To: design team. Subject: compact six-axis industrial arm

Our customers make small metal and plastic parts. They run their own cells and pay for every repair. They want a compact six-axis arm to load machines and handle parts. Plan on 500 a year.

**Work**
- Payload 3 kg, its centre up to 50 mm in front of the tool flange. Reach 566 mm, from the base's turning axis to the wrist centre.
- At least 220°/s on the three main axes and 360°/s on the wrist axes. The base turns at least 150° each way.
- Returns to a taught point within 0.03 mm.
- Three 4 mm air lines (5 bar) and a 24 V signal line reach the forearm. Nothing hangs outside the arm.

**Fit**
- Tools: ISO 9409-1-31.5-4-M5.
- Table: four M10 bolts on a 150 mm square, and two 6 mm dowels 83 mm from the centre, one at the front and one at the side.
- The base stays within 220 × 320 mm, mating cable plugs excluded.
- Under 28 kg, so that two people can lift it.
- It runs from a bought control cabinet on 220 V single phase.

**Life with the customer**
- Dry, dusty workshops and oily cloths; no coolant jets.
- It still knows its position after a holiday without power.
- One fitter can change any motor without taking the main structure apart.
- If control fails and a main axis hits its end of travel at full speed with the load, only cheap pieces may need replacing.
- With the drives locked out, a fitter can move each axis by hand.

**Money and means**
- Works cost: €4,500 without the cabinet.
- We are a robot assembler with a small machine shop: two machinists on one shift. All tooling together may cost €80,000.

# The design

**What 566 mm costs in torque**

I put the shoulder axis, J2, straight over the base axis, J1. An upper arm of 260 mm and a forearm of 305 mm, set 30 mm above the elbow axis, then reach 260 + √(305² + 30²) = 566 mm. The flange is 72 mm past the wrist centre, so the load's centre can be 0.69 m from J2.

With the arm level, I estimate 8 kg of upper arm at 0.12 m, 2.7 kg of elbow at 0.26 m, 2.7 kg of forearm at 0.43 m, 1.5 kg of wrist at 0.58 m and 3 kg of load at 0.69 m. That is 5.8 kg m, or 57 N m at J2. The same sum gives 22 N m at J3, and 4 N m at J4 and J5. J1 and J6 carry only inertia when the load is centred.

Repeatability picks the reducer. A planetary gearbox with 3 arc minutes of play at J2 would move the flange 0.00087 × 638 = 0.56 mm, against a target of 0.03. I use strain-wave units, each with its own crossed-roller bearing.

| Axis | Needs, N m | Motor × ratio, N m | Reducer rated / peak, N m |
|---|---|---|---|
| J1 | inertia | 1.27 × 1.625 × 50 = 103 | 51 / 127 |
| J2 | 57 | 1.27 × 100 = 127 | 87 / 204 |
| J3 | 22 | 0.64 × 100 = 64 | 31 / 70 |
| J4 | 4 | 0.32 × 1.5 × 50 = 24 | 16 / 44 |
| J5 | 4 | 0.16 × 80 = 13 | 5.4 / 16 |
| J6 | inertia | 0.16 × 50 = 8 | 5.4 / 16 |

The motor figures are before losses. The reducers are the limit, so the controller caps each motor's current. About 3 kg m² turns with J1, so 127 N m gives 42 rad/s² and full speed in roughly 0.12 s, before friction. J5 has the least room: about 4 of 5.4 N m.

**Forks, and how to get into them**

The links could hang beside one another, each on one reducer. That needs fewer castings. But when J1 accelerates a level arm, up to 127 N m tries to tilt the J2 bearing sideways, and any tilt is multiplied over 0.64 m. I choose forks. A second bearing about 130 mm from the reducer turns that moment into a pair of forces near 1 kN. J2 gets a 90 × 106 × 8 thin-section bearing, J3 a 6809 and J5 a 6805. Wave washers load their sliding outer rings.

The J2 hub reaches 70.5 mm from the middle, and the wall of the shoulder's slot stands only 61.5 mm from it on that side. The arm can't slide in, so one side of the shoulder is a separate cheek with four M5 screws and two dowels. The upper arm is split in the same way. The wrist, 71 mm wide, does slip into the forearm's 74 mm gap. Its reducer and stub follow from outside, so that fork stays whole.

The J2 motor sits in line with its reducer in the drum, and its end reaches out through the hub. In line at J3 the motor would be 88 mm long, and at J5 63 mm. Each would stand out of the arm's side or fill the elbow or wrist, where the J4 and J6 motors lie. Both motors move back along their links and drive by belt. J1 and J4 also use belts, because the cables need the middle of their reducers. At its peak, with the reducer taken as 70% efficient, the J1 belt pulls 127 / 50 / 0.0248 / 0.7 = 146 N. A 15 mm belt may carry 168 N and a 9 mm one only 101, so J1 gets 15.

**Eight castings for two machinists**

The drives weigh about 12 kg. About 9 kg of aluminium castings would become 24 kg in iron and break the 28 kg limit. Eight structural pieces at 500 a year are 4,000 pieces for about 3,400 machinist hours, or 0.85 h each. Hollow links milled from solid don't fit that. Pressure dies don't fit the tooling money: with five cover moulds there are 13 large tools, at about €6,000 each. So the links are A356 sand castings with mostly 5 mm walls, 1.2° of draft and 2 mm of stock on machined faces. The base has 6 mm walls and 2° of draft.

The covers are ABS mouldings with 2.5 mm walls. Foam gaskets under the link covers are squeezed from 1.5 to 1 mm. Flat plates and brackets are laser cut, which needs no tool. Round adapters and the tool flange are turned from bar. Three cable guides are sintered in PA12, since their shapes would each need another mould. The large motor plate serves J1 and J3, and the small one J4 and J5.

**Fourteen leads through the arm**

Five motors beyond J1 need two leads each. With the signal line and three air tubes that makes 14, plus an earth wire. They rise through a 25 mm acetal tube in the J1 reducer and fill about 35% of it. The earth wire ends in the shoulder. At J2 the other 14 pass a fixed guide and lie in a free bow inside the drum. Ten of them go on through the hollow J3 hub. Eight lines continue through the 15.5 mm J4 tube, about half full. J1 and J4 twist the bundle inside their tubes. Plugs in the base and in the elbow let it part, so the J1 and J4 belts come off over its ends.

**Hitting the end**

The castings must outlive a crash, so something cheap has to yield first. At J2 a steel dog meets an aluminium buffer at 51 mm radius. The drive's peak and the arm's weight press with (204 + 57) / 0.051 = 5.1 kN. The buffer's 7 × 6 mm strut yields at about 42 × 145 = 6.1 kN. It should hold at rest and crush at speed. But a sheet at the standard's minimum, 125 MPa, yields at 5.3 kN, only 3% above the load, so a wider strut or a certified yield is needed before release. J3 has a smaller pair, and at J1 a soft 12 mm steel pin bends.

**Building and mending it**

The shoulder goes onto the base with the J1 reducer, then the J1 motor from below. The upper arm is screwed to the shoulder with its J2 and J3 reducers in place. The forearm and wrist are built on the bench and join through the elbow. The upper arm's cheek closes before any cable is in it. The harness is then drawn up through J1, and its free end slides through the shoulder's cheek as that goes on. The J2 motor follows the harness in through its hub: it is 80 mm across its corners and the bore is 83.

For repair, the J2 to J5 motors come out behind covers. The J6 motor comes out at the front, after the tool flange and with its reducer. The J1 motor needs the arm off the table. Gauges in machined holes and notches then restore each axis's zero.

**Against the brief**

- Payload and reach: met, 3 kg at 566 mm, on the torques above.
- Speed: met. The slowest main axis does 250°/s and the slowest wrist axis 400°/s, with motors below 5,400 of the 6,000 rpm that they allow. The base turns ±170°.
- 0.03 mm: to be tested.
- Air and signal: met, three 4 mm tubes and a 24 V line, all inside the arm.
- Tool and table patterns: met, M5 on 31.5 mm, and M10 on a 150 mm square with 6 mm dowels at 83 mm. Base: met, 186 × 274 mm of 220 × 320 over the battery cover and connector levers.
- Mass: estimated at 23 kg, to be weighed.
- Supply: not shown. The motors take three-phase 220 V from drivers; the cabinet that makes it from a single phase is still to be chosen.
- Dust and oily cloths: to be tested, also for oil cracking the ABS covers at their screws. J1 has only a labyrinth and the battery cover has breathers, so I claim no IP rating.
- Position without power: two cells feed the absolute encoders; how long they last is to be tested.
- Motor changes by one fitter: missed at J1, since two people must first lift the arm off the table; met at the other five. Before release the base needs an opening through which one fitter can unscrew this motor and take it out while the arm stays bolted down. The model still lacks this opening. The one behind the connector panel is 84 mm wide and 128 high, but the motor's plate is 86 wide and the motor with its shaft 134 high. The belt must also slide 16 mm down to leave the reducer's pulley, and the motor has only 3.5 mm below it. So the motor's place, the belt's way off and the reach to the screws have to be worked out together.
- Crash: to be tested. J4 to J6 have controller limits only.
- Moving by hand: to be tested. Six buttons release the brakes while the cabinet supplies 24 V, but I don't know how hard the reducers are to turn backwards.
- Works cost and tooling: not costed. Sand castings, shared plates and laser-cut sheet serve both. Quotes must be summed against €4,500 and €80,000.
- Two machinists for 500 a year: not shown. An arm's castings and turned pieces must fit in 3,400 / 500 = 6.8 h; their times are to be worked out.

Some weak spots stay open. A support bearing in a split link may sit 0.04 mm off its reducer's axis; at J2 both links are split, which allows 0.04 + 0.045 = 0.085 mm. Bearing clearance takes about 0.02, and the prongs must flex for the rest. What load that puts on the bearings has to be calculated. The J3, J4 and J5 brakes act through belts, so a broken belt lets that axis drop. This one I don't accept by itself, since a falling arm can hurt someone: the manual has these belts renewed after 4,000 hours of running or two years, whichever comes first, and forbids reaching under the arm unless it is propped up. The interval is my choice, and a life test must still confirm or shorten it. If belts break early, these axes need brakes on their reducers' inputs. The short motors and the J5 reducer are made to order, so customers can't buy spares from a catalogue; who stocks them must be settled first. The twisted harness needs a life test.

design.py (build123d, millimetres) builds the pieces and their assembly, and ends with product, the parts list, where each made piece names the folder of its shop programs. Its other words: bodies: what moves as one, the first standing still; joins: how the copies of a body hold; joints: a tree, each at 0 in the pose drawn; couples: gears, screws, belts and cables; cables: drawn only; order: each copy with the way it comes from, and how far; show: about six seconds of the product at work; stands: false if it is held, hung or bolted down; mounted: what a wall, door or bench holds; yearly: how many are made in a year; spec: the ratings, loads, sizes and flows of such a product; drives: what moves each axis; tools: tool points with their payload; tolerances: datums, sizes and fits that matter, by piece. Part 1 of 5:

FILE: design.py
"""Compact six-axis industrial arm: 3 kg payload, 566 mm reach."""
import functools
import math
from bisect import bisect
from itertools import accumulate
from typing import NamedTuple

from build123d import *


X, Y, Z = Vector(1, 0, 0), Vector(0, 1, 0), Vector(0, 0, 1)
LOW = (Align.CENTER, Align.CENTER, Align.MIN)

# ---------------------------------------------------------------- axes
J2_HEIGHT, UPPER_LENGTH, J4_OFFSET, FORE_LENGTH, WRIST_LENGTH = 340, 260, 30, 305, 72
LEAN, DIP = 30, 10
J1_RANGE, J4_RANGE, J5_RANGE, J6_RANGE = 170, 170, 120, 360
J2_RANGE, J3_RANGE = (-100, 120), (-170, 60)    # from upright and level, + is forward and down
J2_OVERRUN, J3_OVERRUN = 3, 1           # the stops stand this far past the ranges; J3 stops before a rolled forearm meets the upper arm
UPPER = Pos(0, 0, J2_HEIGHT) * Rot(-LEAN, 0, 0)
ELBOW = UPPER * Pos(0, 0, UPPER_LENGTH) * Rot(LEAN + DIP, 0, 0)
FORE = ELBOW * Pos(0, 0, J4_OFFSET)
WRIST = FORE * Pos(0, -FORE_LENGTH, 0)

# ---------------------------------------------------------------- shop standards
WALL, STOCK, DRAFT = 5, 2, 1.2          # castings: wall, machining stock, draft
COVER_WALL, LAND = 2.5, 6
GASKET, GASKET_GAP = 1.5, 1             # closed-cell foam, squeezed until the cover's feet seat
PLAY, GAP, LEAD_IN = 0.03, 0.1, 0.5     # off a pilot; between the parts of a bought unit; chamfer
TIGHT, SNUG = 0.03, 0.01                # press of dowels; press of inner rings, and play of a dowel's free end
EDGE_BREAK = 0.3                        # on the outlines and openings of the castings' milled faces
FEED_POST = 2.8                         # the covers are gated from inside
PITCH = {3: 0.5, 4: 0.7, 5: 0.8, 6: 1, 8: 1.25, 12: 1.75}
CLEAR = {3: 3.4, 4: 4.5, 5: 5.5, 6: 6.6, 8: 9, 10: 11}
HEAD = {3: 5.5, 4: 7, 5: 8.5, 6: 10, 8: 13}     # ISO 4762
SINK = {3: 6.9, 4: 9.1}                         # for ISO 10642
BENT = 2                                        # bent brackets: sheet and inside radius
DOWEL, DOWEL_LENGTH, DOWEL_SUNK = 5, 10, 6      # ISO 2338
POSITION, DOWEL_POSITION, SEAT_POSITION = 0.02, 0.03, 0.04      # zones: fits of the small pieces; dowel holes and seats of the split links
JOURNAL_BAND, JOURNAL_POSITION = [-0.015, 0.02], 0.05           # the two milled journals, close to k7; their bearings have C3 clearance
# Mastering: at an axis's zero a gauge pin enters two holes (J2, J3, J5, with a cover off) or lies in two notches (J1, J4);
# the J6 gauge joins the flange's pin hole to a notch in the wrist
GAUGE_PIN, GAUGE_DEEP, NOTCH_PIN, NOTCH_LONG, NOTCH_OUT = 4, 6, 6, 6, 2
J2_GAUGE, J3_GAUGE, J5_GAUGE = (51, 270), (46, 282), (35, 40)   # radius, angle


# ---------------------------------------------------------------- bought drives
class Motor(NamedTuple):
    frame: float
    stator: float
    brake: float
    encoder: float
    pilot: float
    circle: float
    screw: int
    flange: float
    shaft: float
    reach: float
    smooth: bool = False        # round behind its flange, with both sockets next to the stator


class Hollow(NamedTuple):
    """Hat-type strain wave unit with a hollow input shaft; z = 0 is the fixed face."""
    outer: float
    body: float
    flex: float
    pilot: float
    shaft: float
    bore: float
    step: float
    length: float
    reach: float
    fixed: tuple        # circle, count, thread
    output: tuple


class Cup(NamedTuple):
    """Cup-type strain wave unit; z = 0 is the output face."""
    outer: float
    nose: float
    hub: float
    flex: float
    proud: float
    disc: float
    tapped: float       # the depth of the output threads
    centre: float       # the hole in the output flange; 0 if it is closed
    flange: tuple       # from, to
    length: float
    fixed: tuple
    output: tuple
    shaft: float
    reach: float        # where the input shaft ends, or the motor's shaft inside it


MOTOR_400 = Motor(60, 62, 24, 18, 50, 70, 4, 8, 14, 30)
MOTOR_J2 = MOTOR_400._replace(smooth=True)      # the harness swings round it
MOTOR_200 = MOTOR_400._replace(stator=46)
MOTOR_100 = Motor(40, 48, 19, 13, 30, 46, 3, 6, 8, 20)
MOTOR_50 = MOTOR_100._replace(stator=31)
J1_GEAR = Hollow(110, 90, 63, 60, 38, 29, 24, 40, 20, (77, 12, 5), (102, 12, 4))
J2_GEAR = Cup(107, 86, 56, 63.8, 3, 15, 13, 20, (30, 40), 40, (96, 10, 5), (42, 8, 8), 14, 19)
J3_GEAR = Cup(79, 63, 38, 44, 3, 11, 10, 0, (23, 31), 35, (71, 8, 4), (27, 6, 5), 14, 48.5)
J4_GEAR = Hollow(80, 64, 43, 45, 25, 19, 21, 37, 18, (54, 8, 4), (74, 12, 3))
# J5 is a cartridge built to order: 6 of output bearing, the flat size 14 gear set of 11, and 5 of cover with the input bearing.
J5_GEAR = Cup(62, 48, 32, 36, 2, 6, 6, 0, (18.5, 22), 22, (55, 6, 3), (23, 6, 4), 8, 29.5)
J6_GEAR = Cup(70, 54, 34, 36.8, -6, 6, 6, 7, (0, 10), 23, (63, 12, 3), (14, 6, 3), 8, 8)
GEAR_PILOT, MOTOR_PILOT, PLUG_SIDE, PLUG_HIGH, PLUG_LONG = 4, 3, 5.5, 3, 12
KEYS = {14: (5, 2, 11), 8: (3, 1.2, 6)}                 # DIN 6885, by shaft: width, height over the shaft, length
SHAFT_SEALS = {14: (14, 24, 5), 8: (8, 16, 4)}          # in the motors of J2 and J6, which face the reducers' grease
J5_INPUT_BEARING, J5_PILOT_BEARING = (8, 16, 4), (4, 9, 2.5)    # 688 and 684, either side of the wave generator
J6_BODY, ADAPTER_CIRCLE, END_SCREW = 56, 48, {14: 5, 8: 3}
O_RING, O_RING_Z, O_RING_GROOVE = 1.5, 1.8, 2          # cord; middle and width of its groove
O_RING_SQUEEZED = 0.8 * O_RING
THIN_RING, THIN_SQUEEZED = 1, 0.8                       # cord of the O-rings under the J2 and J6 motors and at their outputs
J2_OUTPUT_RING, J6_RING_GROOVE = 24, 1.3                # bore; width of the groove round the tool flange's spigot
J2_BEARING, J3_BEARING, J5_BEARING = (90, 106, 8), (45, 58, 7), (25, 37, 7)     # metric thin section, 6809, 6805
# Wave washers press the sliding outer rings with about 140, 45 and 20 N: bore, outside, thickness, waves
J2_WASHER, J3_WASHER, J5_WASHER = (98, 105, 0.5, 6), (52, 57.5, 0.4, 4), (32, 36.5, 0.3, 3)
WAVE_ROOM, WAVE_FREE = 1.5, 3                           # their fitted and free height
GREASE_PLUG = (12, 1.5, 10)                             # DIN 906: thread, pitch, length

# End stops. The controller brakes each axis inside its range. Each stop bears the drive's peak and the arm's weight without a set;
# at full speed with 3 kg a cheap piece yields, which keeps the castings under their 165 MPa, and is then renewed
# J1: 1.9 kN at rest. A steel pin in the shoulder meets a block on the base; it sets from 3 kN and bends 6 mm at 5.9 kN for 37 J (socket 110 MPa).
J1_STOP_RADIUS, STOP_PIN, STOP_PIN_Z, STOP_PULLER = 66, 12, (163, 190, 224), (6, 9)     # heights of its tip, the socket's mouth and floor; thread
STOP_BLOCK, STOP_TOOTH = (52, 28, 13, 12), (8.5, 71)                    # radius, half angle, width, thickness; width, outer radius
J2_STOP_RADIUS, J2_STOP_ANGLE, J2_BUFFER = 51, 90, (24, 7, 6)           # buffers: from the heel's centre to the dog's, width, thickness
DOG_ANGLE, DOG_THICK, DOG_SUNK, DOG_PLAY, DOG_SCREW_ANGLE, DOG_HEAD = 7, 15, 7.5, 0.3, 4.5, 4.2     # the angles are half ones
# J3: 2.0 kN at rest. A dowel in the elbow crushes a smaller buffer; it sets from 3.2 kN and gives 2.5 mm at up to 4.3 kN for 9 J (socket 110 MPa).
J3_STOP_RADIUS, J3_STOP_ANGLE, J3_BUFFER, J3_DOWEL, J3_DOWEL_SUNK = 45, 157, (21, 5.5, 4), 26, 20.5
STOP, STOP_GROOVE, BUFFER_HEEL, BUFFER_DOWN = 10, 11.2, 11, 0.5         # width of dog and dowel, of their grooves and a buffer's heel; its top under the face

# Belt stages, 3 mm pitch
# At the drives' peaks the belts of J1, J3, J4 and J5 pull 146, 65, 73 and 25 N; widths of 15, 9 and 6 allow 168, 101 and 67.
BELT_PITCH, BELT_BACK, PITCH_LINE = 3, 1.2, 0.38
GROOVE_DEPTH, GROOVE_ROUND, TIP_ROUND = 1.3, 0.9, 0.3                   # HTD 3M
J1_TEETH, J4_TEETH, BIG_TEETH, SMALL_TEETH = 52, 36, 32, 24
J1_CENTRES, J3_CENTRES, J4_CENTRES, J5_CENTRES = 50, 144, 40, 120
J1_BELT, J3_BELT, J4_BELT, J5_BELT = 15, 9, 9, 6                        # widths
J1_DRIVER, BIG_PULLEY, J4_DRIVER, SMALL_PULLEY = 19, 13, 12, 8          # widths of their motors' pulleys
J3_PULLEY, J5_PULLEY = 12, 7            # only the motors' pulleys have flanges, so that each belt slides on from the side with its motor
J1_PULLEY, J4_PULLEY = (44.5, 13, 10, 27), (29.5, 10, 22, 34)           # hub, bore depth, hub length, length
J4_COLLAR, SET_SCREW_Z, SET_SCREW_ANGLES = (33, 9), 5, (-45, 45)        # the J4 hub is thicker round its set screws
BIG_PLATE, BIG_SLOTS = (86, 62, 22, 4), [(x, y) for x in (-37.5, 37.5) for y in (-9, 9)]
SMALL_PLATE, SMALL_SLOTS = (62, 42, 16, 4), [(-26, 0), (26, 0)]         # plates: width, height, corner, thickness
TENSION = 2                                                             # travel of a motor plate each way
J1_TUBE, J4_TUBE, TUBE_COLLAR = (28, 25, 83), (18, 15.5, 88), 2         # outside, bore, length
NECK, NECK_CUT, NECK_BEAD, TIE_GROOVE = 13, 8, 1.5, 4.5                 # each tube ends in a half-cut neck, to which the harness is tied
J1_KEY, J4_KEY, KEY_HIGH = (44, 38), (34, 30), 4.5                      # its boss has two flats, which sit in a slot of the link
J1_BUNDLE, J4_BUNDLE = 8.8, 7.2                                         # half the width of the harness there
TUBE_SEAT = GEAR_PILOT + TUBE_COLLAR + O_RING_SQUEEZED                  # an O-ring presses the collar on the reducer

# ---------------------------------------------------------------- base
FOOT, FOOT_HIGH, FOOT_CORNER, FOOT_BOLTS, FOOT_DOWELS = 180, 14, 9, 150, [(-83, 0), (0, -83)]
BOLT_SEAT, SEAT_RUN_OUT = (20, 1.5), (19.4, 1)       # diameter and depth of the bolts' seats, and of the cast V groove that they run out in
COLUMN, BASE_HIGH, BASE_DRAFT, BASE_WALL = 160, 158, 2, 6
DECK = 148                              # underside of the deck
PAD_X, PAD_WIDE, PAD_HIGH = 85, 102, 148
NECK_WIDE, NECK_HIGH = 114, 154
BOX_WIDE, BOX_FRONT, BOX_BACK, BOX_HIGH = 126, 79, 135, 161
BOX_RISE = (20, 16, 2)                  # raised pad on the box: width, depth, height
PLATE = 4                               # side plate, panel and bottom plate
SIDE_PLATE, SIDE_SCREWS, PLATE_Z = (94, 130), (82, 118), 81
SIDE_OPENING, FINGER_ROOM = (72, 98), (62, 54)          # a fingertip passes on either side of the cells
SIDE_WINDOW, WINDOW_DROP, COVER_KEY = (44, 75), 4.5, 2.5    # the cover's post enters the window's lower end, so it fits one way only
HATCH, HATCH_HIGH, HATCH_Z, HATCH_SCREWS = (70, 90), 7, 86, (56, 78)
BREATHER, BREATHERS = 3.2, [(-11, 38), (11, 38)]
PANEL, PANEL_SCREWS, REAR_OPENING = (110, 148), (100, 128), (84, 128)
PLUG_AT, PLUG_CUTOUT, PLUG_SCREWS = (22, 91), (35, 60), (32, 83)        # size 10B bulkhead housing
ROUND_AT, ROUND_CUTOUT, ROUND_SCREWS = (-25, 122), 29.5, (29.4, 29.4)   # shell 20 flange socket, for the encoders and the user's lines
AIR_INLETS = [(x, 88) for x in (-36, -24, -12)]
BUTTONS, BUTTON_THREAD = [(x, z) for z in (28, 47, 66) for x in (-13, -32)], (12, 1)    # one releases each brake
BOTTOM_ROUND, BOTTOM_TAB, BOTTOM_SINK = 152, (110, 87), 4.5
BOTTOM_OPENING, BOTTOM_SLOT = 132, (92, 83)
BOTTOM_SCREWS = [(0, -71), (-61.5, -35.5), (61.5, -35.5), (-67, 24), (67, 24), (-50, 78), (50, 78)]
J1_MOTOR_Z, EARTH_AT = 112, (-56, 14, 134)
LIP, LIP_HIGH, LIP_PLAY = (144, 150), 4, 1                              # it stands in a rebate of the shoulder's skirt, as a labyrinth
BASE_TIE_X, BASE_TIE_HIGH = 31, 67                                      # the harness's plugs are tied to the motor plate
BOARD, BOARD_CORNER, BOARD_THICK, STANDOFF = (66, 88), 3, 1.6, 16
BOARD_PLUGS = {"controller": (0, 36), "brakes": (0, -36), "buttons": (26, -5), "battery": (-26, 0)}     # on the underside
CELL, CELL_LONG, CELL_SPACING = 14.3, 50.3, 17                          # ER14505

# ---------------------------------------------------------------- shoulder
SHOULDER_FOOT, SLOT_HALF, SLOT_FLOOR, SLOT_CORNER = 159, 61.5, 244, 10
SHOULDER_SEAT, SHOULDER_POCKET = 82, 48
SHOULDER_SPLIT = 42                     # the cheek comes off here, to let the upper arm in
# Rows: height, left, right, half depth, fullness
SHOULDER_ROWS = [(157, -79.5, 79.5, 79.5, 2), (175, -79.5, 79.5, 76, 2.1), (200, -80, 80, 64.5, 2.8), (225, -82, 82, 52, 4),
                 (245, -84, 84, 44, 5.2), (275, -89, 89, 43.5, 6), (300, -93, 93, 50, 6), (320, -95.5, 95.5, 57, 6),
                 (335, -96, 96, 59.8, 6), (J2_HEIGHT, -96, 96, 60, 6)]
SHOULDER_BOLTS = [(y * s, z) for y, z in ((55.5, 182), (44.5, 228)) for s in (-1, 1)]
SHOULDER_DOWELS = [(-50, 206), (50, 206)]
J1_OUTPUT = BASE_HIGH + J1_GEAR.length
SHOULDER_FLOOR, CHANNEL_X, BRIDGE_X = 10, 66.5, 75
J2_OUTPUT_X, J2_SCREW_X, J2_BEARING_X = -70, -79, 62.5
J2_BRACKET_X, J2_BRACKET_Z = 72, 277                    # the harness is tied in the cheek
# From there it runs in a guide that stands still in the turning hub
GUIDE_RING, GUIDE_WALL, GUIDE_X = (30, 39.5), 1.2, (55, 68.5)   # radii of its way; from and to, without the mouth
GUIDE_MOUTH, GUIDE_RIM, GUIDE_EAR = 9, 52, (8, 2.5)     # radius of the mouth and of its rim; width and thickness of the ears
GUIDE_ANGLES, GUIDE_FLANK = (85, 40), 55                # half angles of the outer wall and of the mouth; where the round flank stands
GUIDE_EAR_LEAN = 10                                     # the ears lean in, clear of the cast bosses of the cover's screws
SHOULDER_COVER = (54, 31, 70)                           # top radius, bottom radius, centres
SHOULDER_COVER_HIGH, SHOULDER_COVER_TILT = 12, 5
SHOULDER_COVER_SCREWS = [(0, 47.5, 90), (-45, 15, 162), (45, 15, 18), (-31, -52, 199), (31, -52, -19)]  # x, y, way out
ZERO_MARK, ZERO_RISE = (9, 1.6, 0.7), 1                 # length, width, depth; both marks stand this far over the axis

# ---------------------------------------------------------------- upper arm
DRUM, DRUM_HALF, DRUM_BORE = 120, 60, 110
FORK_TILT, FORK_RADIUS, FORK_TOP, LOBE, FORK_SEAT = 12, 54.5, 6, -140, 83
FORK = Pos(0, 0, UPPER_LENGTH) * Rot(FORK_TILT, 0, 0)
NOTCH_HALF, NOTCH_FLOOR, TRUNK_BLEND = 57, -106, 10
# Rows: along the link, front, back, half width, fullness
TRUNK_ROWS = [(5, -50, 50, 58, 6), (27, -54, 56, 58, 6), (70, -45, 69, 57.5, 6), (110, -35, 77, 57, 6), (160, -26, 68, 56, 6)]
UPPER_SPLIT, UPPER_POCKET = 44, 50      # the cheek comes off at the first, to let the elbow in
TRUNK_BOLTS = [(-32, 68, 180), (52, 50, 0)]             # y, z, way to the wall
LOBE_BOLTS, LOBE_DOWEL, TRUNK_DOWEL = [(-41, LOBE), (41, LOBE)], (42, -104), (-39, 52, 180)
J3_FLANGE_X, J3_PLATE_X, J3_BEARING_X, PRONG_FLOOR = -65, -61, 58, 63
J3_OUTPUT_X, J3_SCREW_X = J3_FLANGE_X + J3_GEAR.flange[0], -36.5
J2_HUB_BORE, J3_HUB_BORE, HUB_FLARE = 83, 38, 7         # the J2 motor, 80 across its corners, goes in and out through its hub
J2_TIE_X, J2_TIE_RADIUS, J2_TIE_ANGLE = 5, 50, 198      # the harness is next tied to a bracket in the drum
J2_ANCHOR, J2_ANCHOR_HOLES = (18, 43, 12.5), (9, 8.5)   # that bracket: width, shelf, foot; its holes apart and from the bend
J2_HUB_END, J3_HUB_END = J2_BEARING_X + J2_BEARING[2], J3_BEARING_X + J3_BEARING[2]
J2_FLANGE_X = J2_OUTPUT_X + J2_GEAR.flange[0]
J2_ADAPTER, J6_ADAPTER, SPIGOT = 9, 5, 4
BRACKET, BRACKET_HOLES, BRACKET_Z = (52, 12, 3), 44, (-50, -90)                 # harness brackets
TIE, TIE_SLOT = (32, 13.5, 3.6), (3, 5)                                         # loop: width, height, band
UPPER_COVER, UPPER_COVER_HIGH = (52.5, 52.5, FORK_TOP - LOBE), 12
UPPER_COVER_SCREWS = [(0, 47, 90), (-47, -21, 180), (47, -21, 0), (-47, -124, 180), (47, -124, 0), (0, -193, 270)]

# ---------------------------------------------------------------- elbow
ELBOW_DRUM, ELBOW_HALF, ELBOW_FRONT, ELBOW_BACK = 110, 55.5, -75, 58
# Rows: from the front, bottom, top, half width, fullness
ELBOW_ROWS = [(-77, -15.5, 75.5, 45.5, 2), (-60, -16.5, 76, 46, 2), (-40, -23, 76, 48.5, 2.4), (-15, -36, 76, 52.5, 3.2),
              (20, -43, 74, 52.5, 3.5), (63, -40, 67.5, 47.5, 3.5)]
J4_FIXED_Y, J4_SCREW_Y, J4_MOTOR_Y, J4_TIE_Y = -66, -58, -16, 25
LINER_WALL, LINER_BEAD, LINER_FLANGE, LINER_SLIT = 1.4, 0.6, 43, (5, 157)       # it lines the J3 hub; slit: width, angle
LINER_LEDGE_X, LINER_RECESS = 52, (41, 4)               # its bead catches behind a milled ledge; the recess there: diameter, width
LINER_ROOM, LINER_NOSE = 0.3, 5                         # past the bead; the nose stands clear of the cast wall
PLUG_BRACKET, PLUG_BRACKET_HOLES = (50, 47, 15.5), (42, 11.5)       # width, shelf, foot; its holes apart and from the bend
PLUG_SEAT_Y, PLUG_SHELF_Z, ELBOW_PLUG_Y = -17, 37.5, 17             # its seat and underside; where the plugs begin
ELBOW_TIE_Y = (-6, 21, 28)                              # ties round the leads, the air unions and the plugs
CLAMP_RING = (36, 12, 2)                                # spreads the load of the J3 output screws: outside, bore, thickness
ELBOW_COVER, ELBOW_COVER_Z, ELBOW_COVER_HIGH = (94, 106, 32), 14, 21
ELBOW_COVER_SCREWS = [(34, 40, 45), (-34, 40, 135), (-34, -40, 225), (34, -40, 315)]

# ---------------------------------------------------------------- forearm
FORE_BACK, FORE_SEAT, GAP_HALF, PRONG_TIP = -76, 47, 37, -309
# Rows: forward from the elbow, left, right, half height, fullness
FORE_ROWS = [(72, -45.5, 45.5, 45.5, 2), (100, -46, 46, 45.5, 2.1), (125, -52, 52, 44.5, 3), (155, -57, 57, 44, 4.5),
             (200, -58, 58, 43.5, 5), (-PRONG_TIP, -58, 58, 42, 5)]
GAP_ROOT = [(-257, 8), (-235, 45)]                      # the root of the fork is a blunt wedge
OUTLET_PAD, OUTLET_Y, OUTLET_Z = (20, 70), -174, 47
SOCKET_Y, AIR_OUTLETS = -195, (-174, -162, -150)
J4_OUTPUT_Y, J4_WALL = J4_FIXED_Y - J4_GEAR.length, 10
SEAL_RING, SEAL, SEAL_SUNK = (82, 7), (64, 72, 4), 2    # ring: outside, width; lip seal
COLLAR_SCREW_Y, COLLAR_RADIUS = -80.5, 45.9
J5_FLANGE_X, J5_PLATE_X, J5_WALL_X = 43.5, -35, -29
J5_OUTPUT_X, J5_SCREW_X = J5_GEAR.flange[0] - J5_FLANGE_X, -22.5
STUB_FLANGE, STUB_CIRCLE, STUB_PILOT, STUB_BORE = (56, 3.5), 48, (40, 4), 19
J5_BEARING_X = 29.5
LEAD_PLUG_Y = -204                                      # the J6 motor's two plugs
FORE_COVER, FORE_COVER_HIGH, FORE_RAMP = (37.5, 37.5, 159), 11, (-146, 3)
FORE_COVER_SCREWS = [(0, 32.5, 90), (-32.5, -44, 180), (32.5, -44, 0), (-32.5, -152, 180), (32.5, -152, 0)]

# ---------------------------------------------------------------- wrist
WRIST_DRUM, WRIST_HALF, WRIST_ROOM = 80, 35.5, (72, -21.5, 24.5)    # room: diameter, left, right
# A guide turns with the wrist in the stub's bore. A grommet in it grips the J6 leads, and a slot in its end carries their coil round
LEAD_GUIDE, LEAD_GUIDE_END, LEAD_FLANGE, LEAD_SLOT = (17, 14, 12.5), 55, (36.6, 1.5), (9, 11)   # outside, bore, throat; slot: width, depth
LEAD_KEY, LEAD_KEY_RADIUS, GROMMET_X, GROMMET_SQUEEZE = (5.5, 2), 15, (30, 40), 1.5
J6_LEADS = [(3.5, -1.5, 4), (-0.5, 2, 3.5)]             # power and encoder: y, z, diameter
TOOL_BOLT, TOOL_BOLT_DEEP, TOOL_PIN_DEEP = 5, 8, 7
TOOL_D, TOOL_THICK, TOOL_RECESS, TOOL_DEEP, TOOL_CIRCLE, TOOL_PIN = 40, 12, 20, 9, 31.5, 5      # ISO 9409-1-31.5-4-M5
TOOL_RUN_OUT = 0.03
TOOL_SPIGOT, TOOL_DOWEL, TOOL_DOWEL_X = 3, (4, 8), -13.5    # the dowel clocks the flange on the J6 output and carries its torque
J6_OUTPUT_Y = TOOL_THICK - WRIST_LENGTH
WRIST_FRONT = J6_OUTPUT_Y + J6_GEAR.flange[1]
J6_MOTOR_Y = J6_OUTPUT_Y + J6_GEAR.length + J6_ADAPTER
LEAD_GUIDE_X = J5_BEARING_X - WAVE_ROOM - LEAD_FLANGE[1]

# ---------------------------------------------------------------- in-line plugs
# The harness parts in the base and in the elbow, so that the J1 and J4 belts come off over its ends. No two plugs are alike.
# Those of J6 need holes of 11.2 and 8.7, and pass the J4 tube and the wrist's guide one after the other.
PLUG_THICK, UNION = 8, 27                               # all plugs and air unions are so thick; a union's length
BASE_PLUGS, ELBOW_PLUGS, J6_PLUGS = [(49, 25), (33, 18)], [(20, 25), (19, 18)], [(10, 25), (6.5, 18)]   # power, then signals: width, length


# ================================================================ places
def frame(at, way, across=None):
    """A plane at a point, looking along way."""
    return Plane(at, x_dir=across or (Y if abs(Vector(way).X) > 0.99 else X), z_dir=way)


def place(at, way, across=None):
    return Location(frame(at, way, across))


def ring(centre, way, circle, count, half_step=False, across=None):
    """Points on a bolt circle."""
    turns = [2 * math.pi * (k + 0.5 * half_step) / count for k in range(count)]
    return spots(frame(centre, way, across), [(circle / 2 * math.cos(t), circle / 2 * math.sin(t)) for t in turns])


def spots(plane, points):
    return [plane.from_local_coords((p[0], p[1], 0)) for p in points]


def corners(size):
    return [(sx * size[0] / 2, sy * size[1] / 2) for sx, sy in ((1, 1), (-1, 1), (-1, -1), (1, -1))]


def shifted(points, by):
    return [Vector(p) + by for p in points]


def on_fork(x, y, z):
    return (FORK * Pos(x, y, z)).position


def polar(x, radius, angle, centre=(0, 0)):
    """A point round an axis along x; the angle counts from +y toward +z."""
    return Vector(x, centre[0] + radius * math.cos(math.radians(angle)), centre[1] + radius * math.sin(math.radians(angle)))


FORK_UP = on_fork(0, 0, 1) - on_fork(0, 0, 0)
FORK_BACK = FORK_UP.cross(X)


def shoulder_seat(side, lift=0.0):
    return frame((side * (SHOULDER_SEAT + lift), 0, J2_HEIGHT), X * side, Y * side)


def fork_seat(side, lift=0.0):
    return frame(on_fork(side * (FORK_SEAT + lift), 0, FORK_TOP), X * side, FORK_BACK * side)


def fore_seat(side, lift=0.0):
    return frame((side * (FORE_SEAT + lift), PRONG_TIP, 0), X * side, Z * side)


def elbow_seat(lift=0.0):
    return frame((0, ELBOW_BACK + lift, ELBOW_COVER_Z), Y)


def side_face(z, lift=0.0):
    return frame((PAD_X + lift, 0, z), X)


def rear_face(x, z, lift=0.0):
    return frame((x, BOX_BACK + lift, z), Y, -X)


J1_MOTOR = frame((0, J1_CENTRES, J1_MOTOR_Z), Z, -Y)
J2_PLUGS = 90                           # the J2 motor's plugs point into the trunk, where the harness never swings
J2_MOTOR = frame((J2_OUTPUT_X + J2_GEAR.length + J2_ADAPTER, 0, 0), -X, polar(0, 1, J2_PLUGS))
J3_MOTOR = frame(on_fork(J3_PLATE_X, 0, -J3_CENTRES), -X, -FORK_UP)
J4_MOTOR = frame((0, J4_MOTOR_Y, J4_OFFSET - J4_CENTRES), -Y)
J5_MOTOR = frame((J5_PLATE_X, J5_CENTRES - FORE_LENGTH, 0), -X)
J6_MOTOR = frame((0, J6_MOTOR_Y, 0), -Y)
J1_PLATE, J3_PLATE, J5_PLATE = frame(J1_MOTOR.origin, Z), frame(J3_MOTOR.origin, -X, FORK_BACK), frame(J5_MOTOR.origin, -X, Z)
J1_FIXED, J2_OUT = frame((0, 0, BASE_HIGH), Z), frame((J2_OUTPUT_X, 0, 0), X)
J3_OUT, J4_FIXED = frame((J3_OUTPUT_X, 0, 0), -X), frame((0, J4_FIXED_Y, 0), -Y)
J6_OUT = frame((0, J6_OUTPUT_Y, 0), Y)


# ================================================================ machined features
class Cut(NamedTuple):
    """A machined feature. The tool comes from way. Holes stand at their mouths, all others at their floors."""
    kind: str
    name: str
    at: list
    way: Vector
    d: float = 0
    depth: float = 0
    more: dict = {}


def face(name, at, way, size=None):
    return Cut("face", name, [Vector(at)], way, more={"size": size})


def bore(name, floor, way, d, depth, cored=0, mouth=None):
    """A round pocket. With mouth, the height of its lead-in, it is an H7 fit."""
    return Cut("bore", name, [Vector(floor)], way, d, depth, {"cored": cored, "mouth": mouth})


def undercut(name, ledge, way, d, width):
    """A recess behind a bore, for a T-slot cutter."""
    return Cut("undercut", name, [Vector(ledge) - way * width], way, d, width)


def hub(name, floor, way, d, depth, outside, mouth=None, tool=16):
    return Cut("hub", name, [Vector(floor)], way, d, depth, {"outside": outside, "mouth": mouth, "tool": tool})


def pocket(name, floor, way, size, corner, depth, across=None):
    return Cut("pocket", name, [Vector(floor)], way, 0, depth, {"size": size, "corner": corner, "across": across})


def groove(name, centre, way, radius, angles, width, depth):
    return Cut("groove", name, [Vector(centre)], way, width, depth, {"radius": radius, "angles": angles})


def spot(name, seats, way, d, depth):
    return Cut("spot", name, [Vector(p) for p in seats], way, d, depth)


def drill(name, mouths, way, d, depth, sink=0):
    return Cut("drill", name, [Vector(p) for p in mouths], way, d, depth, {"sink": sink})


def tap(name, mouths, way, d, depth, pitch=None):
    return Cut("tap", name, [Vector(p) for p in mouths], way, d, depth, {"pitch": pitch or PITCH[d]})


def ream(name, mouths, way, d, depth):
    return Cut("ream", name, [Vector(p) for p in mouths], way, d, depth)


def notch(edge, out, way):
    """A zero notch in the rim of a face; out points away from the axis."""
    return spot("zero notch", [Vector(edge) + out * NOTCH_OUT - way * NOTCH_LONG], way, NOTCH_PIN, NOTCH_LONG + 1)


def core_hole(cut):
    """Diameter and full depth of the drilled hole under a thread or a reamed hole."""
    if cut.kind == "tap":
        return round(20 * (cut.d - cut.more["pitch"]) + 0.01) / 20, cut.depth + 2 * cut.more["pitch"]
    return (round(cut.d - 0.2, 1), cut.depth + 1) if cut.kind == "ream" else (cut.d, cut.depth)


def turned(profile):
    """A solid of revolution about z from its (radius, z) corners."""
    return Solid.revolve(Face(Wire.make_polygon([(r, 0, z) for r, z in profile])), 360, Axis.Z)


def rod(d, start, end):
    start, end = Vector(start), Vector(end)
    return Solid.make_cylinder(d / 2, (end - start).length, Plane(start, z_dir=end - start))


def block(x, y, z):
    return Solid.make_box(x[1] - x[0], y[1] - y[0], z[1] - z[0], Plane((x[0], y[0], z[0])))


def prism(sketch, plane, start, end, taper=0):
    """A sketch on a plane, extruded between two heights above it."""
    with BuildPart() as p:
        extrude(plane.offset(start) * sketch, end - start, dir=plane.z_dir, taper=taper)
    return p.part


def rounded(width, height, corner):
    with BuildSketch() as s:
        RectangleRounded(width, height, corner)
    return s.sketch


def tabs(points, radius, length=20):
    """Bosses that run from (x, y, angle) out to the wall."""
    with BuildSketch() as s:
        for x, y, angle in points:
            with Locations(Pos(x, y) * Rot(0, 0, angle) * Pos(length / 2, 0)):
                SlotCenterToCenter(length, 2 * radius)
    return s.sketch


def cutter(cut):
    """The room that one feature takes, on its own plane."""
    r, h, more = cut.d / 2, cut.depth, cut.more
    if cut.kind == "face":
        w, t = more["size"] or (900, 900)
        return block((-w / 2, w / 2), (-t / 2, t / 2), (0, 300))
    if cut.kind in ("bore", "spot", "undercut"):
        lip = more.get("mouth")
        return turned([(0, 0), (r, 0), *([(r, lip - LEAD_IN), (r + LEAD_IN, lip), (r, lip)] if lip else []), (r, h), (0, h)])
    if cut.kind == "hub":
        lip = more["mouth"]
        inner = [(r - LEAD_IN, h), (r - LEAD_IN, lip), (r, lip - LEAD_IN)] if lip else [(r, h)]
        return turned([(r, 0), (more["outside"] / 2, 0), (more["outside"] / 2, h), *inner])
    if cut.kind == "pocket":
        return prism(rounded(*more["size"], more["corner"]), Plane.XY, 0, h)
    if cut.kind == "groove":
        arc = Edge.make_circle(more["radius"], start_angle=more["angles"][0], end_angle=more["angles"][1])
        with BuildSketch() as slot:
            SlotArc(arc, cut.d)
        return prism(slot.sketch, Plane.XY, 0, h)
    d, deep = core_hole(cut)
    point = [(d / 2, -deep), (0, -deep - d / 2 * math.tan(math.radians(20)))]
    if cut.kind == "drill":
        sink = more["sink"] / 2
        return turned([*([(0, 1), (sink, 1), (sink, 0), (r, r - sink)] if sink else [(0, 0), (r, 0)]), *point])
    return turned([(0, 0), (r, 0), (r, -h), (d / 2, -h), *point])


def machine(cuts):
    """Takes the features off the part that is being built, kind by kind."""
    for kinds in (["face"], ["bore"], ["hub", "pocket", "groove", "undercut"], ["spot"], ["drill", "tap", "ream"]):
        tools = [tool.moved(place(p, c.way, c.more.get("across"))) for c in cuts if c.kind in kinds for tool in [cutter(c)] for p in c.at]
        if tools:
            add(tools, mode=Mode.SUBTRACT, clean=False)


# ================================================================ sculpted bodies
def section(x, y0, y1, half, n):
    """The outline across X at x, y0 to y1 wide and 2 x half high; n: 2 an ellipse, 6 nearly square. Both halves lean in, for draft."""
    y, wide, lean, edges = (y0 + y1) / 2, (y1 - y0) / 2, half * math.tan(math.radians(DRAFT)) * min(n - 2, 1), []
    for high in (half, -half):
        turns = [k * math.pi / 400 for k in range(401)]
        rise = [math.sin(t) ** (2 / n) if 0 < k < 400 else 0 for k, t in enumerate(turns)]
        fine = [Vector(x, y + (wide - lean * r) * math.copysign(abs(math.cos(t)) ** (2 / n), math.cos(t)), high * r) for t, r in zip(turns, rise)]
        run = [0, *accumulate((b - a).length for a, b in zip(fine, fine[1:]))]
        marks = [(bisect(run, s := run[-1] * k / 14) - 1, s) for k in range(1, 14)]
        points = [fine[0], *(fine[i] + (fine[i + 1] - fine[i]) * ((s - run[i]) / (run[i + 1] - run[i])) for i, s in marks), fine[-1]]
        ways = [Vector(0, -lean, way * high).normalized() * (run[-1] / 14) for way in (1, -1)]
        edges.append(Edge.make_spline(points, ways, parameters=list(range(15)), scale=False))
    return Wire(edges)


def even(rows, count=20):
    """Rows at even steps, on curves through the given ones, faired once so that the loft doesn't ripple."""
    steps = [b[0] - a[0] for a, b in zip(rows, rows[1:])]
    rates = [[(v - u) / h for u, v in zip(a, b)] for a, b, h in zip(rows, rows[1:], steps)]
    slopes = [rates[0], *([2 * p * q / (p + q) if p * q > 0 else 0 for p, q in zip(a, b)] for a, b in zip(rates, rates[1:])), rates[-1]]
    out = []
    for i in range(count):
        s, k = i * sum(steps) / (count - 1), 0
        while k < len(steps) - 1 and s > steps[k]:
            s, k = s - steps[k], k + 1
        t, h = s / steps[k], steps[k]
        out.append([(1 + 2 * t) * (1 - t) ** 2 * a + t * (1 - t) ** 2 * h * p + t * t * (3 - 2 * t) * b + t * t * (t - 1) * h * q
                    for a, b, p, q in zip(rows[k], rows[k + 1], slopes[k], slopes[k + 1])])
    return [out[0], *([(a + 2 * b + c) / 4 for a, b, c in zip(*three)] for three in zip(out, out[1:], out[2:])), out[-1]]


def body(rows, at, wall=0.0):
    """A smooth solid along the plane's X through the rows; with wall, the room inside it."""
    return Solid.make_loft([at * section(x, y0 + wall, y1 - wall, half - wall, n) for x, y0, y1, half, n in even(rows)])


def barrel_end(row, at):
    """Closes the last row with a half turn about the joint's axis."""
    top = max(section(*row).edges(), key=lambda e: (e @ 0.5).Z)
    return at * Solid.revolve(Face(Wire([top, Edge.make_line(top @ 1, top @ 0)])), 180, Axis((row[0], 0, 0), Y))


def drum(sketch, half):
    """A sketch on the y-z plane, drawn out to both sides with draft."""
    with BuildPart() as p:
        extrude(Plane.YZ * sketch, half, both=True, taper=DRAFT)
    return p.part


def disc(d):
    with BuildSketch() as s:
        Circle(d / 2)
    return s.sketch


def teardrop(size, inset=0.0):
    """Two circles, the second below the first, and their tangents."""
    top, bottom, centres = size[0] - inset, size[1] - inset, size[2]
    sin = (top - bottom) / centres
    cos = math.sqrt(1 - sin * sin)
    a, b = (top * cos, -top * sin), (bottom * cos, -centres - bottom * sin)
    with BuildSketch() as s:
        with BuildLine():
            ThreePointArc(a, (0, top), (-a[0], a[1]))
            Line((-a[0], a[1]), (-b[0], b[1]))
            ThreePointArc((-b[0], b[1]), (0, -centres - bottom), b)
            Line(b, a)
        make_face()
    return s.sketch


def window(outline, screws, boss):
    """The opening under a cover: inside its land, between its screw bosses."""
    with BuildSketch() as s:
        add(outline)
        add(tabs(screws, boss), mode=Mode.SUBTRACT)
    return s.sketch


# ================================================================ base
J1_FIXED_SEATS = ring((0, 0, DECK), Z, *J1_GEAR.fixed[:2], True)
J1_PLATE_HOLES = spots(J1_PLATE.offset(BIG_PLATE[3]), BIG_SLOTS)
PANEL_POINTS = corners(PANEL_SCREWS) + [(s * PANEL_SCREWS[0] / 2, 0) for s in (-1, 1)]
BOTTOM_POINTS = [Vector(x, y, BOTTOM_SINK) for x, y in BOTTOM_SCREWS]
LIP_TOP = BASE_HIGH + LIP_HIGH
STOP_BLOCK_HOLES = [(X * STOP_BLOCK[0]).rotate(Axis.Z, s * STOP_BLOCK[1]) for s in (-1, 1)]
BASE_CUTS = [
    face("foot", (0, 0, 0), -Z),
    bore("bottom plate recess", (0, 0, BOTTOM_SINK), -Z, BOTTOM_ROUND, BOTTOM_SINK, BOTTOM_OPENING),
    pocket("bottom plate recess, rear", (0, BOTTOM_TAB[1] / 2, BOTTOM_SINK), -Z, BOTTOM_TAB, 9, BOTTOM_SINK),
    tap("bottom plate screws", BOTTOM_POINTS, -Z, 4, 10.5),
    drill("foot bolts", [(x, y, 0) for x, y in corners((FOOT_BOLTS, FOOT_BOLTS))], -Z, CLEAR[10], FOOT_HIGH + 0.5),
    ream("foot dowels", [(x, y, 0) for x, y in FOOT_DOWELS], -Z, 6, 7),
    spot("J1 screw seats", J1_FIXED_SEATS, -Z, 11, STOCK + 1),
    spot("motor plate seats", J1_PLATE_HOLES, -Z, 16, STOCK + 1),
    spot("earth seat", [EARTH_AT], -Z, 14, STOCK + 1),
    tap("motor plate screws", J1_PLATE_HOLES, -Z, 4, 10),
    tap("earth screw", [EARTH_AT], -Z, 4, 9),
    bore("top of the lip", (0, 0, LIP_TOP), Z, LIP[1] + 3 * STOCK, STOCK + 1, LIP[0] - 2 * STOCK),
    bore("J1 face", (0, 0, BASE_HIGH), Z, LIP[0], LIP_HIGH + 1, J1_GEAR.pilot - 2 * STOCK),
    hub("rim", (0, 0, BASE_HIGH), Z, LIP[1], LIP_HIGH + 1, LIP[1] + 16, tool=8),
    notch((-SHOULDER_ROWS[0][2], 0, BASE_HIGH), -X, Z),
    bore("J1 pilot", (0, 0, DECK - 3), Z, J1_GEAR.pilot, BASE_HIGH - DECK + 4, J1_GEAR.pilot - 2 * STOCK, BASE_HIGH - DECK + 3),
    drill("J1 screws", shifted(J1_FIXED_SEATS, Z * (BASE_HIGH - DECK)), Z, CLEAR[5], BASE_HIGH - DECK + 1),
    tap("stop block screws", shifted(STOP_BLOCK_HOLES, Z * BASE_HIGH), Z, 6, BASE_HIGH - DECK + STOCK + 2),
    spot("bolt seats", [(x, y, FOOT_HIGH - BOLT_SEAT[1]) for x, y in corners((FOOT_BOLTS, FOOT_BOLTS))], Z, BOLT_SEAT[0], 2 * BOLT_SEAT[1]),
    face("side pad", (PAD_X, 0, FOOT_HIGH + 76), X, (PAD_WIDE + 20, 152)),
    tap("side plate screws", spots(side_face(PLATE_Z), corners(SIDE_SCREWS)), X, 4, 8.5),
    face("rear face", (0, BOX_BACK, 0), Y),
    tap("panel screws", spots(rear_face(0, PLATE_Z), PANEL_POINTS), Y, 4, 8.5),
]


@functools.cache
def base_skin():
    slope = math.tan(math.radians(BASE_DRAFT))
    with BuildPart() as p:
        with BuildSketch(Plane.XY.offset(-STOCK)):
            RectangleRounded(FOOT, FOOT, FOOT_CORNER)
        extrude(amount=FOOT_HIGH + STOCK, taper=BASE_DRAFT)
        with Locations((0, 0, FOOT_HIGH)):
            Cone(COLUMN / 2 + slope * (BASE_HIGH - FOOT_HIGH), COLUMN / 2 - slope * STOCK, BASE_HIGH + STOCK - FOOT_HIGH, align=LOW)
        fillet([e for e in p.edges().filter_by(GeomType.CIRCLE) if e.is_closed and e.center().Z < FOOT_HIGH + 1], 3.5)
        middle, deep = SEAT_RUN_OUT[0] / 2, SEAT_RUN_OUT[1]
        with Locations([(x, y, FOOT_HIGH) for x, y in corners((FOOT_BOLTS, FOOT_BOLTS))]):
            add(turned([(middle - 2 * deep, deep), (middle, -deep), (middle + 2 * deep, deep)]), mode=Mode.SUBTRACT)
        add(turned([(LIP[0] / 2 - STOCK - 0.3, BASE_HIGH + STOCK), (LIP[1] / 2 + STOCK + 0.3, BASE_HIGH + STOCK),
                    (LIP[1] / 2 + STOCK, LIP_TOP + STOCK), (LIP[0] / 2 - STOCK, LIP_TOP + STOCK)]))
        pad = prism(Pos(PAD_X - 22.5, 0) * rounded(59, PAD_WIDE, 3), Plane.XY, FOOT_HIGH - 1, PAD_HIGH, BASE_DRAFT)
        add(pad & prism(rounded(2 * (PAD_X + 4.3), 200, 3), Plane.XY, FOOT_HIGH - 1, BASE_HIGH, 1))
        add(prism(Pos(0, BOX_FRONT - 10) * rounded(NECK_WIDE, 70, 3), Plane.XY, FOOT_HIGH - 1, NECK_HIGH, BASE_DRAFT))
        box = prism(Pos(0, BOX_FRONT + 39) * rounded(BOX_WIDE, 78, 8), Plane.XY, -STOCK, BOX_HIGH, BASE_DRAFT)
        add(box.fillet(2, box.faces().sort_by(Axis.Z)[-1].edges()))
        add(prism(Pos(BOX_WIDE / 2 - 21, BOX_BACK - 15) * rounded(*BOX_RISE[:2], 2), Plane.XY, BOX_HIGH - 1, BOX_HIGH + BOX_RISE[2], 10))
    return p.part


@functools.cache
def base_room():
    """The hollow, with its openings."""
    inner, ceiling, ledge = COLUMN / 2 - BASE_WALL, DECK - STOCK, FOOT_HIGH - 2
    with BuildPart() as p:
        with Locations((0, 0, ledge)):
            Cone(inner + 5, inner, ceiling - ledge, align=LOW)
        fillet(p.edges().filter_by(GeomType.CIRCLE).sort_by(Axis.Z)[-1], 4)
        add(prism(Pos(0, 70) * rounded(BOTTOM_SLOT[0] + 2, 70, 4), Plane.XY, ledge - 3, ceiling))
        add(prism(Pos(0, BOX_FRONT + 25) * rounded(BOX_WIDE - 18, 32, 6), Plane.XY, ledge - 3, BOX_HIGH - BASE_WALL - 1))
        add(prism(rounded(*REAR_OPENING, 6), rear_face(0, PLATE_Z), -30, 12))
        add(prism(rounded(*SIDE_OPENING, 5), side_face(HATCH_Z), -30, 12))
        add(rod(BOTTOM_OPENING, (0, 0, -12), (0, 0, ledge + 1)))
        add(prism(Pos(0, BOTTOM_SLOT[1] / 2) * rounded(*BOTTOM_SLOT, 8), Plane.XY, -12, ledge + 1))
        add(rod(J1_GEAR.pilot - 2 * STOCK, (0, 0, ceiling - 1), (0, 0, BASE_HIGH + 12)))
        ribs = tabs([(q.X, q.Y, 90 - math.copysign(90, q.X)) for q in J1_PLATE_HOLES], 5.5, 30)
        add(prism(ribs, Plane.XY, J1_PLATE_HOLES[0].Z - STOCK, DECK), mode=Mode.SUBTRACT)
        add(prism(tabs([(*EARTH_AT[:2], 165)], 5), Plane.XY, EARTH_AT[2] - STOCK, DECK), mode=Mode.SUBTRACT)
    return p.part


def make_base():
    with BuildPart() as p:
        add(base_skin())
        add(base_room(), mode=Mode.SUBTRACT)
        machine(BASE_CUTS)
    return p.part


def plate(outline, thickness, cuts=(), holes=()):
    """A laser-cut plate with its (point, diameter) holes and drilled features."""
    with BuildPart() as p:
        extrude(outline, thickness)
        for point, d in holes:
            with Locations(point):
                Hole(d / 2)
        machine(cuts)
    return p.part


def sunk_holes(points):
    """For ISO 10642 M4."""
    return drill("countersunk holes", [(x, y, PLATE) for x, y in points], Z, CLEAR[4], PLATE + 0.5, SINK[4])


BOTTOM_PLATE_CUTS = [sunk_holes([(-x, y) for x, y in BOTTOM_SCREWS])]
SIDE_PLATE_CUTS = [sunk_holes(corners(SIDE_SCREWS)),
                   ream("standoffs", [(x, y + HATCH_Z - PLATE_Z, PLATE) for x, y in corners(HATCH_SCREWS)], Z, 4.2, PLATE + 1)]
PANEL_CUTS = [tap("connector screws", [(x - PLUG_AT[0], y + PLUG_AT[1] - PLATE_Z, PLATE) for x, y in corners(PLUG_SCREWS)], Z, 4, PLATE + 2),
              tap("socket screws", [(x - ROUND_AT[0], y + ROUND_AT[1] - PLATE_Z, PLATE) for x, y in corners(ROUND_SCREWS)], Z, 3, PLATE + 2),
              tap("air inlets", [(-x, z - PLATE_Z, PLATE) for x, z in AIR_INLETS], Z, 5, PLATE + 2),
              tap("buttons", [(-x, z - PLATE_Z, PLATE) for x, z in BUTTONS], Z, BUTTON_THREAD[0], PLATE + 2, BUTTON_THREAD[1])]


def make_bottom_plate():
    with BuildSketch() as outline:
        Circle(BOTTOM_ROUND / 2 - 0.5)
        with Locations((0, BOTTOM_TAB[1] / 2)):
            RectangleRounded(BOTTOM_TAB[0] - 1, BOTTOM_TAB[1] - 1, 9)
        fillet([v for v in outline.vertices() if 40 < v.Y < 60], 3)
    return plate(outline.sketch, PLATE, BOTTOM_PLATE_CUTS)


def make_side_plate():
    with BuildSketch() as opening:
        Rectangle(*FINGER_ROOM)
        with Locations((0, -WINDOW_DROP)):
            Rectangle(*SIDE_WINDOW)
        fillet(opening.vertices(), 2.5)
    with BuildSketch() as outline:
        RectangleRounded(*SIDE_PLATE, 3)
        add(Pos(0, HATCH_Z - PLATE_Z) * opening.sketch, mode=Mode.SUBTRACT)
    return plate(outline.sketch, PLATE, SIDE_PLATE_CUTS)

def make_connector_panel():
    with BuildSketch() as outline:
        RectangleRounded(*PANEL, 4)
        with Locations((-PLUG_AT[0], PLUG_AT[1] - PLATE_Z)):
            RectangleRounded(*PLUG_CUTOUT, 2, mode=Mode.SUBTRACT)
        with Locations((-ROUND_AT[0], ROUND_AT[1] - PLATE_Z)):
            Circle(ROUND_CUTOUT / 2, mode=Mode.SUBTRACT)
    return plate(outline.sketch, PLATE, PANEL_CUTS, [(q, CLEAR[4]) for q in PANEL_POINTS])


# ================================================================ shoulder
UPRIGHT = Plane((0, 0, 0), x_dir=Z, z_dir=Y)
J1_OUTPUT_HOLES = [q for q in ring((0, 0, J1_OUTPUT), Z, *J1_GEAR.output[:2], True) if q.X < SHOULDER_SPLIT - 4]
J2_OUTPUT_SEATS = ring((J2_SCREW_X, 0, J2_HEIGHT), X, *J2_GEAR.output[:2], True)
J2_AXIS = (0, J2_HEIGHT)
SHOULDER_EARTH_AT = Vector(SHOULDER_SPLIT, 0, J1_OUTPUT + SHOULDER_FLOOR / 2)


def across(x, points):
    """(y, z) points on the plane at x."""
    return [Vector(x, q[0], q[1]) for q in points]


class Track(NamedTuple):
    """The groove that a dog or dowel runs in, with a buffer at each end."""
    floor: Vector       # on the axis
    radius: float
    heels: list         # angles
    buffers: list       # planes: at the heel, with x toward the nose


def track(wall, axis, radius, angle, travel, overrun, buffer):
    x, span = wall - BUFFER_DOWN - buffer[2], 2 * math.degrees(math.asin(buffer[0] / 2 / radius))
    ends = [(angle + end + way * overrun, angle + end + way * (overrun + span)) for end, way in zip(travel, (-1, 1))]
    points = [[polar(x, radius, a, axis) for a in end] for end in ends]
    return Track(Vector(x, *axis), radius, [heel for _, heel in ends], [frame(heel, X, nose - heel) for nose, heel in points])


def track_cuts(joint, t, buffer, thread_depth):
    return [groove(f"{joint} stop groove", t.floor, X, t.radius, t.heels, STOP_GROOVE, buffer[2] + 2),
            tap("buffer screws", [at.origin for at in t.buffers], X, 3, thread_depth)]


def rebate(angles):
    """The skirt's room for the base's lip."""
    wide = 8.5
    return groove("rebate", (0, 0, LIP_TOP + LIP_PLAY), -Z, LIP[1] / 2 + LIP_PLAY - wide / 2, angles, wide, LIP_HIGH + 1)


def bracket_holes(planes):
    return [q for at in planes for q in spots(at, [(-BRACKET_HOLES / 2, 0), (BRACKET_HOLES / 2, 0)])]


J2_BRACKET = frame((J2_BRACKET_X, 0, J2_BRACKET_Z), X)
J2_BRACKET_POINTS = bracket_holes([J2_BRACKET])
J1_STOP_AT = Vector(-J1_STOP_RADIUS, 0, STOP_PIN_Z[1])
J2_TRACK = track(-SLOT_HALF, J2_AXIS, J2_STOP_RADIUS, J2_STOP_ANGLE, J2_RANGE, J2_OVERRUN + DOG_ANGLE, J2_BUFFER)
SHOULDER_CUTS = [
    face("skirt", (0, 0, SHOULDER_FOOT), -Z),
    rebate((48, 312)),
    notch((-SHOULDER_ROWS[0][2], 0, SHOULDER_FOOT), -X, -Z),
    bore("J1 flange seat", (0, 0, J1_OUTPUT), -Z, J1_GEAR.outer + 2, 26, 36),
    bore("J1 pilot", (0, 0, J1_OUTPUT + TUBE_SEAT), -Z, J1_GEAR.pilot, TUBE_SEAT + 1, 36, TUBE_SEAT),
    pocket("slot for the tube", (0, 0, J1_OUTPUT + SHOULDER_FLOOR + 1), -Z, (J1_KEY[0] + 3, J1_KEY[1]), 9, KEY_HIGH),
    tap("J1 flange screws", J1_OUTPUT_HOLES, -Z, 4, SHOULDER_FLOOR + 1.5),
    ream("J1 stop pin", [J1_STOP_AT], -Z, STOP_PIN, STOP_PIN_Z[2] - STOP_PIN_Z[1]),
    face("cheek face", (SHOULDER_SPLIT, 0, 0), X),
    tap("cheek screws", across(SHOULDER_SPLIT, SHOULDER_BOLTS), X, 5, 11.5),
    ream("cheek dowels", across(SHOULDER_SPLIT, SHOULDER_DOWELS), X, DOWEL - TIGHT, DOWEL_SUNK),
    tap("earth screw", [SHOULDER_EARTH_AT], X, 4, 8.5),
    bore("J2 nose recess", (J2_OUTPUT_X + J2_GEAR.proud - 0.5, *J2_AXIS), X, J2_GEAR.nose + 2, 8),
    bore("J2 pilot", (J2_OUTPUT_X, *J2_AXIS), X, J2_GEAR.hub, J2_GEAR.proud, 0, J2_GEAR.proud - 0.5),
    bore("O-ring seat", (J2_OUTPUT_X - THIN_SQUEEZED, *J2_AXIS), X, J2_OUTPUT_RING + 2 * THIN_RING, THIN_RING),
    *track_cuts("J2", J2_TRACK, J2_BUFFER, 7.5),
    ream("J2 gauge hole", [polar(-SLOT_HALF, *J2_GAUGE, J2_AXIS)], X, GAUGE_PIN, BRIDGE_X - SLOT_HALF + 3),
    face("cover seat", (-SHOULDER_SEAT, 0, 0), -X),
    bore("J2 screw seat", (J2_SCREW_X, *J2_AXIS), -X, J2_GEAR.output[0] + 18, 4),
    drill("J2 output screws", J2_OUTPUT_SEATS, -X, CLEAR[8], J2_OUTPUT_X - J2_SCREW_X + 0.5),
    tap("grease plug", [(J2_SCREW_X, *J2_AXIS)], -X, GREASE_PLUG[0], J2_OUTPUT_X - J2_SCREW_X + 3, GREASE_PLUG[1]),     # the way to the J2 shaft screw
    tap("cover screws", spots(shoulder_seat(-1), SHOULDER_COVER_SCREWS), -X, 4, 9.5),
]
SHOULDER_CHEEK_CUTS = [
    face("skirt", (0, 0, SHOULDER_FOOT), -Z),
    rebate((-66, 66)),
    face("cheek face", (SHOULDER_SPLIT, 0, 0), -X),
    ream("cheek dowels", across(SHOULDER_SPLIT, SHOULDER_DOWELS), -X, DOWEL + SNUG, DOWEL_LENGTH - DOWEL_SUNK + 1),
    drill("cheek screws", across(SHOULDER_SPLIT, SHOULDER_BOLTS), -X, CLEAR[5], SHOULDER_POCKET - SHOULDER_SPLIT + 0.5),
    bore("J2 bearing seat", (J2_HUB_END + WAVE_ROOM, *J2_AXIS), -X, J2_BEARING[1], J2_BEARING[2] + 5.5, J2_BEARING[1] - 2 * STOCK, J2_BEARING[2] + WAVE_ROOM + 0.5),
    bore("drum face", (J2_BEARING_X - 0.5, *J2_AXIS), -X, J2_BEARING[1] + 6, 3, J2_BEARING[1] - 2 * STOCK),
    face("cover seat", (SHOULDER_SEAT, 0, 0), X),
    spot("screw pockets", across(SHOULDER_POCKET, SHOULDER_BOLTS), X, 11, SHOULDER_SEAT - SHOULDER_POCKET),
    tap("cover screws", spots(shoulder_seat(1), SHOULDER_COVER_SCREWS), X, 4, 12),
    spot("bracket seats", J2_BRACKET_POINTS, X, 10, STOCK + 1),
    tap("bracket screws", J2_BRACKET_POINTS, X, 3, 7),
]


@functools.cache
def shoulder_skin():
    with BuildPart() as p:
        add(body(SHOULDER_ROWS, UPRIGHT))
        add(barrel_end(SHOULDER_ROWS[-1], UPRIGHT))
        with BuildSketch(Plane.XZ):
            with Locations((0, SLOT_FLOOR + 100)):
                RectangleRounded(2 * SLOT_HALF, 200, SLOT_CORNER)
        extrude(amount=80, both=True, taper=-DRAFT, mode=Mode.SUBTRACT)
        mark = frame((-SLOT_HALF - ZERO_MARK[0] / 2, -DRUM / 2, J2_HEIGHT + ZERO_RISE), -Y)
        add(prism(rounded(*ZERO_MARK[:2], 0.5), mark, -1.5 - ZERO_MARK[2], 2, -10), mode=Mode.SUBTRACT)
    return p.part


@functools.cache
def shoulder_room(side):
    """The hollow of the main casting (-1) or of its cheek (1)."""
    roof = SLOT_FLOOR - WALL - 1
    opening = window(teardrop(SHOULDER_COVER, LAND + 1), SHOULDER_COVER_SCREWS, 5)
    seat, wall_plane = shoulder_seat(side), frame((0, 0, 0), X)
    with BuildPart() as p:
        add(body([(145, *SHOULDER_ROWS[0][1:]), *SHOULDER_ROWS], UPRIGHT, WALL + 0.5) & block((-99, 99), (-99, 99), (149, roof)))
        bolts = [(y, z, 0 if y > 0 else 180) for y, z in SHOULDER_BOLTS]
        dowels = prism(tabs([(y, z, 0 if y > 0 else 180) for y, z in SHOULDER_DOWELS], 5), wall_plane, SHOULDER_SPLIT - 11, SHOULDER_SPLIT + 10)
        if side < 0:
            add(block((-99, 99), (-99, 99), (J1_OUTPUT - STOCK, J1_OUTPUT + SHOULDER_FLOOR)) - rod(36, (0, 0, 0), (0, 0, roof)), mode=Mode.SUBTRACT)
            add(prism(tabs(bolts, 5.5), wall_plane, SHOULDER_SPLIT - 17, 99), mode=Mode.SUBTRACT)
            add(prism(tabs([(J1_STOP_AT.X, 0, 180)], STOP_PIN - 1), Plane.XY, STOP_PIN_Z[1], STOP_PIN_Z[2] + WALL + 2), mode=Mode.SUBTRACT)
            add(prism(opening, seat, CHANNEL_X - SHOULDER_SEAT, 8) - rod(DRUM + 2, (-99, *J2_AXIS), (0, *J2_AXIS)))
            add(prism(opening, seat, BRIDGE_X - SHOULDER_SEAT + 2, 8) - rod(J2_GEAR.output[0] + 22, (J2_SCREW_X - STOCK, *J2_AXIS), (0, *J2_AXIS)))
        else:
            add(prism(tabs(bolts, 8.5), wall_plane, SHOULDER_SPLIT - 5, 99), mode=Mode.SUBTRACT)
            add(rod(J1_GEAR.outer + 3, (0, 0, SHOULDER_FOOT + 8), (0, 0, J1_OUTPUT + 2)))
            add(prism(opening, seat, CHANNEL_X - SHOULDER_SEAT, 8) - rod(J2_BEARING[1] + 11, (0, *J2_AXIS), (BRIDGE_X, *J2_AXIS)))
            add(rod(J2_BEARING[0] + 2, (SLOT_HALF - 8, *J2_AXIS), (BRIDGE_X + 1, *J2_AXIS)) - prism(tabs(SHOULDER_COVER_SCREWS, 5), seat, -30, 8))
            add(prism(rounded(BRACKET[0] - 8, BRACKET[1] + 2, 3), J2_BRACKET, -1, 8))        # room for the bracket
            add(rod(J2_BEARING[1] - 2 * STOCK, (SLOT_HALF - 8, *J2_AXIS), (J2_HUB_END - STOCK, *J2_AXIS)))
            bend = prism(Pos(0, SLOT_FLOOR + 94.5) * rounded(2 * CHANNEL_X, 200, SLOT_CORNER + WALL), Plane.XZ, -30, 30)
            add(block((50, SHOULDER_SEAT - WALL), (-20, 20), (roof - 14, 262)) - bend)      # cable way into the cheek
            add([rod(8, q + X * (CHANNEL_X - J2_BRACKET_X - 1), q + X * STOCK) for q in J2_BRACKET_POINTS], mode=Mode.SUBTRACT)
        add(dowels, mode=Mode.SUBTRACT)
    return p.part


def make_shoulder():
    with BuildPart() as p:
        add(shoulder_skin() & block((-99, SHOULDER_SPLIT + 3), (-99, 99), (0, 499)))
        add(shoulder_room(-1), mode=Mode.SUBTRACT)
        machine(SHOULDER_CUTS)
    return p.part
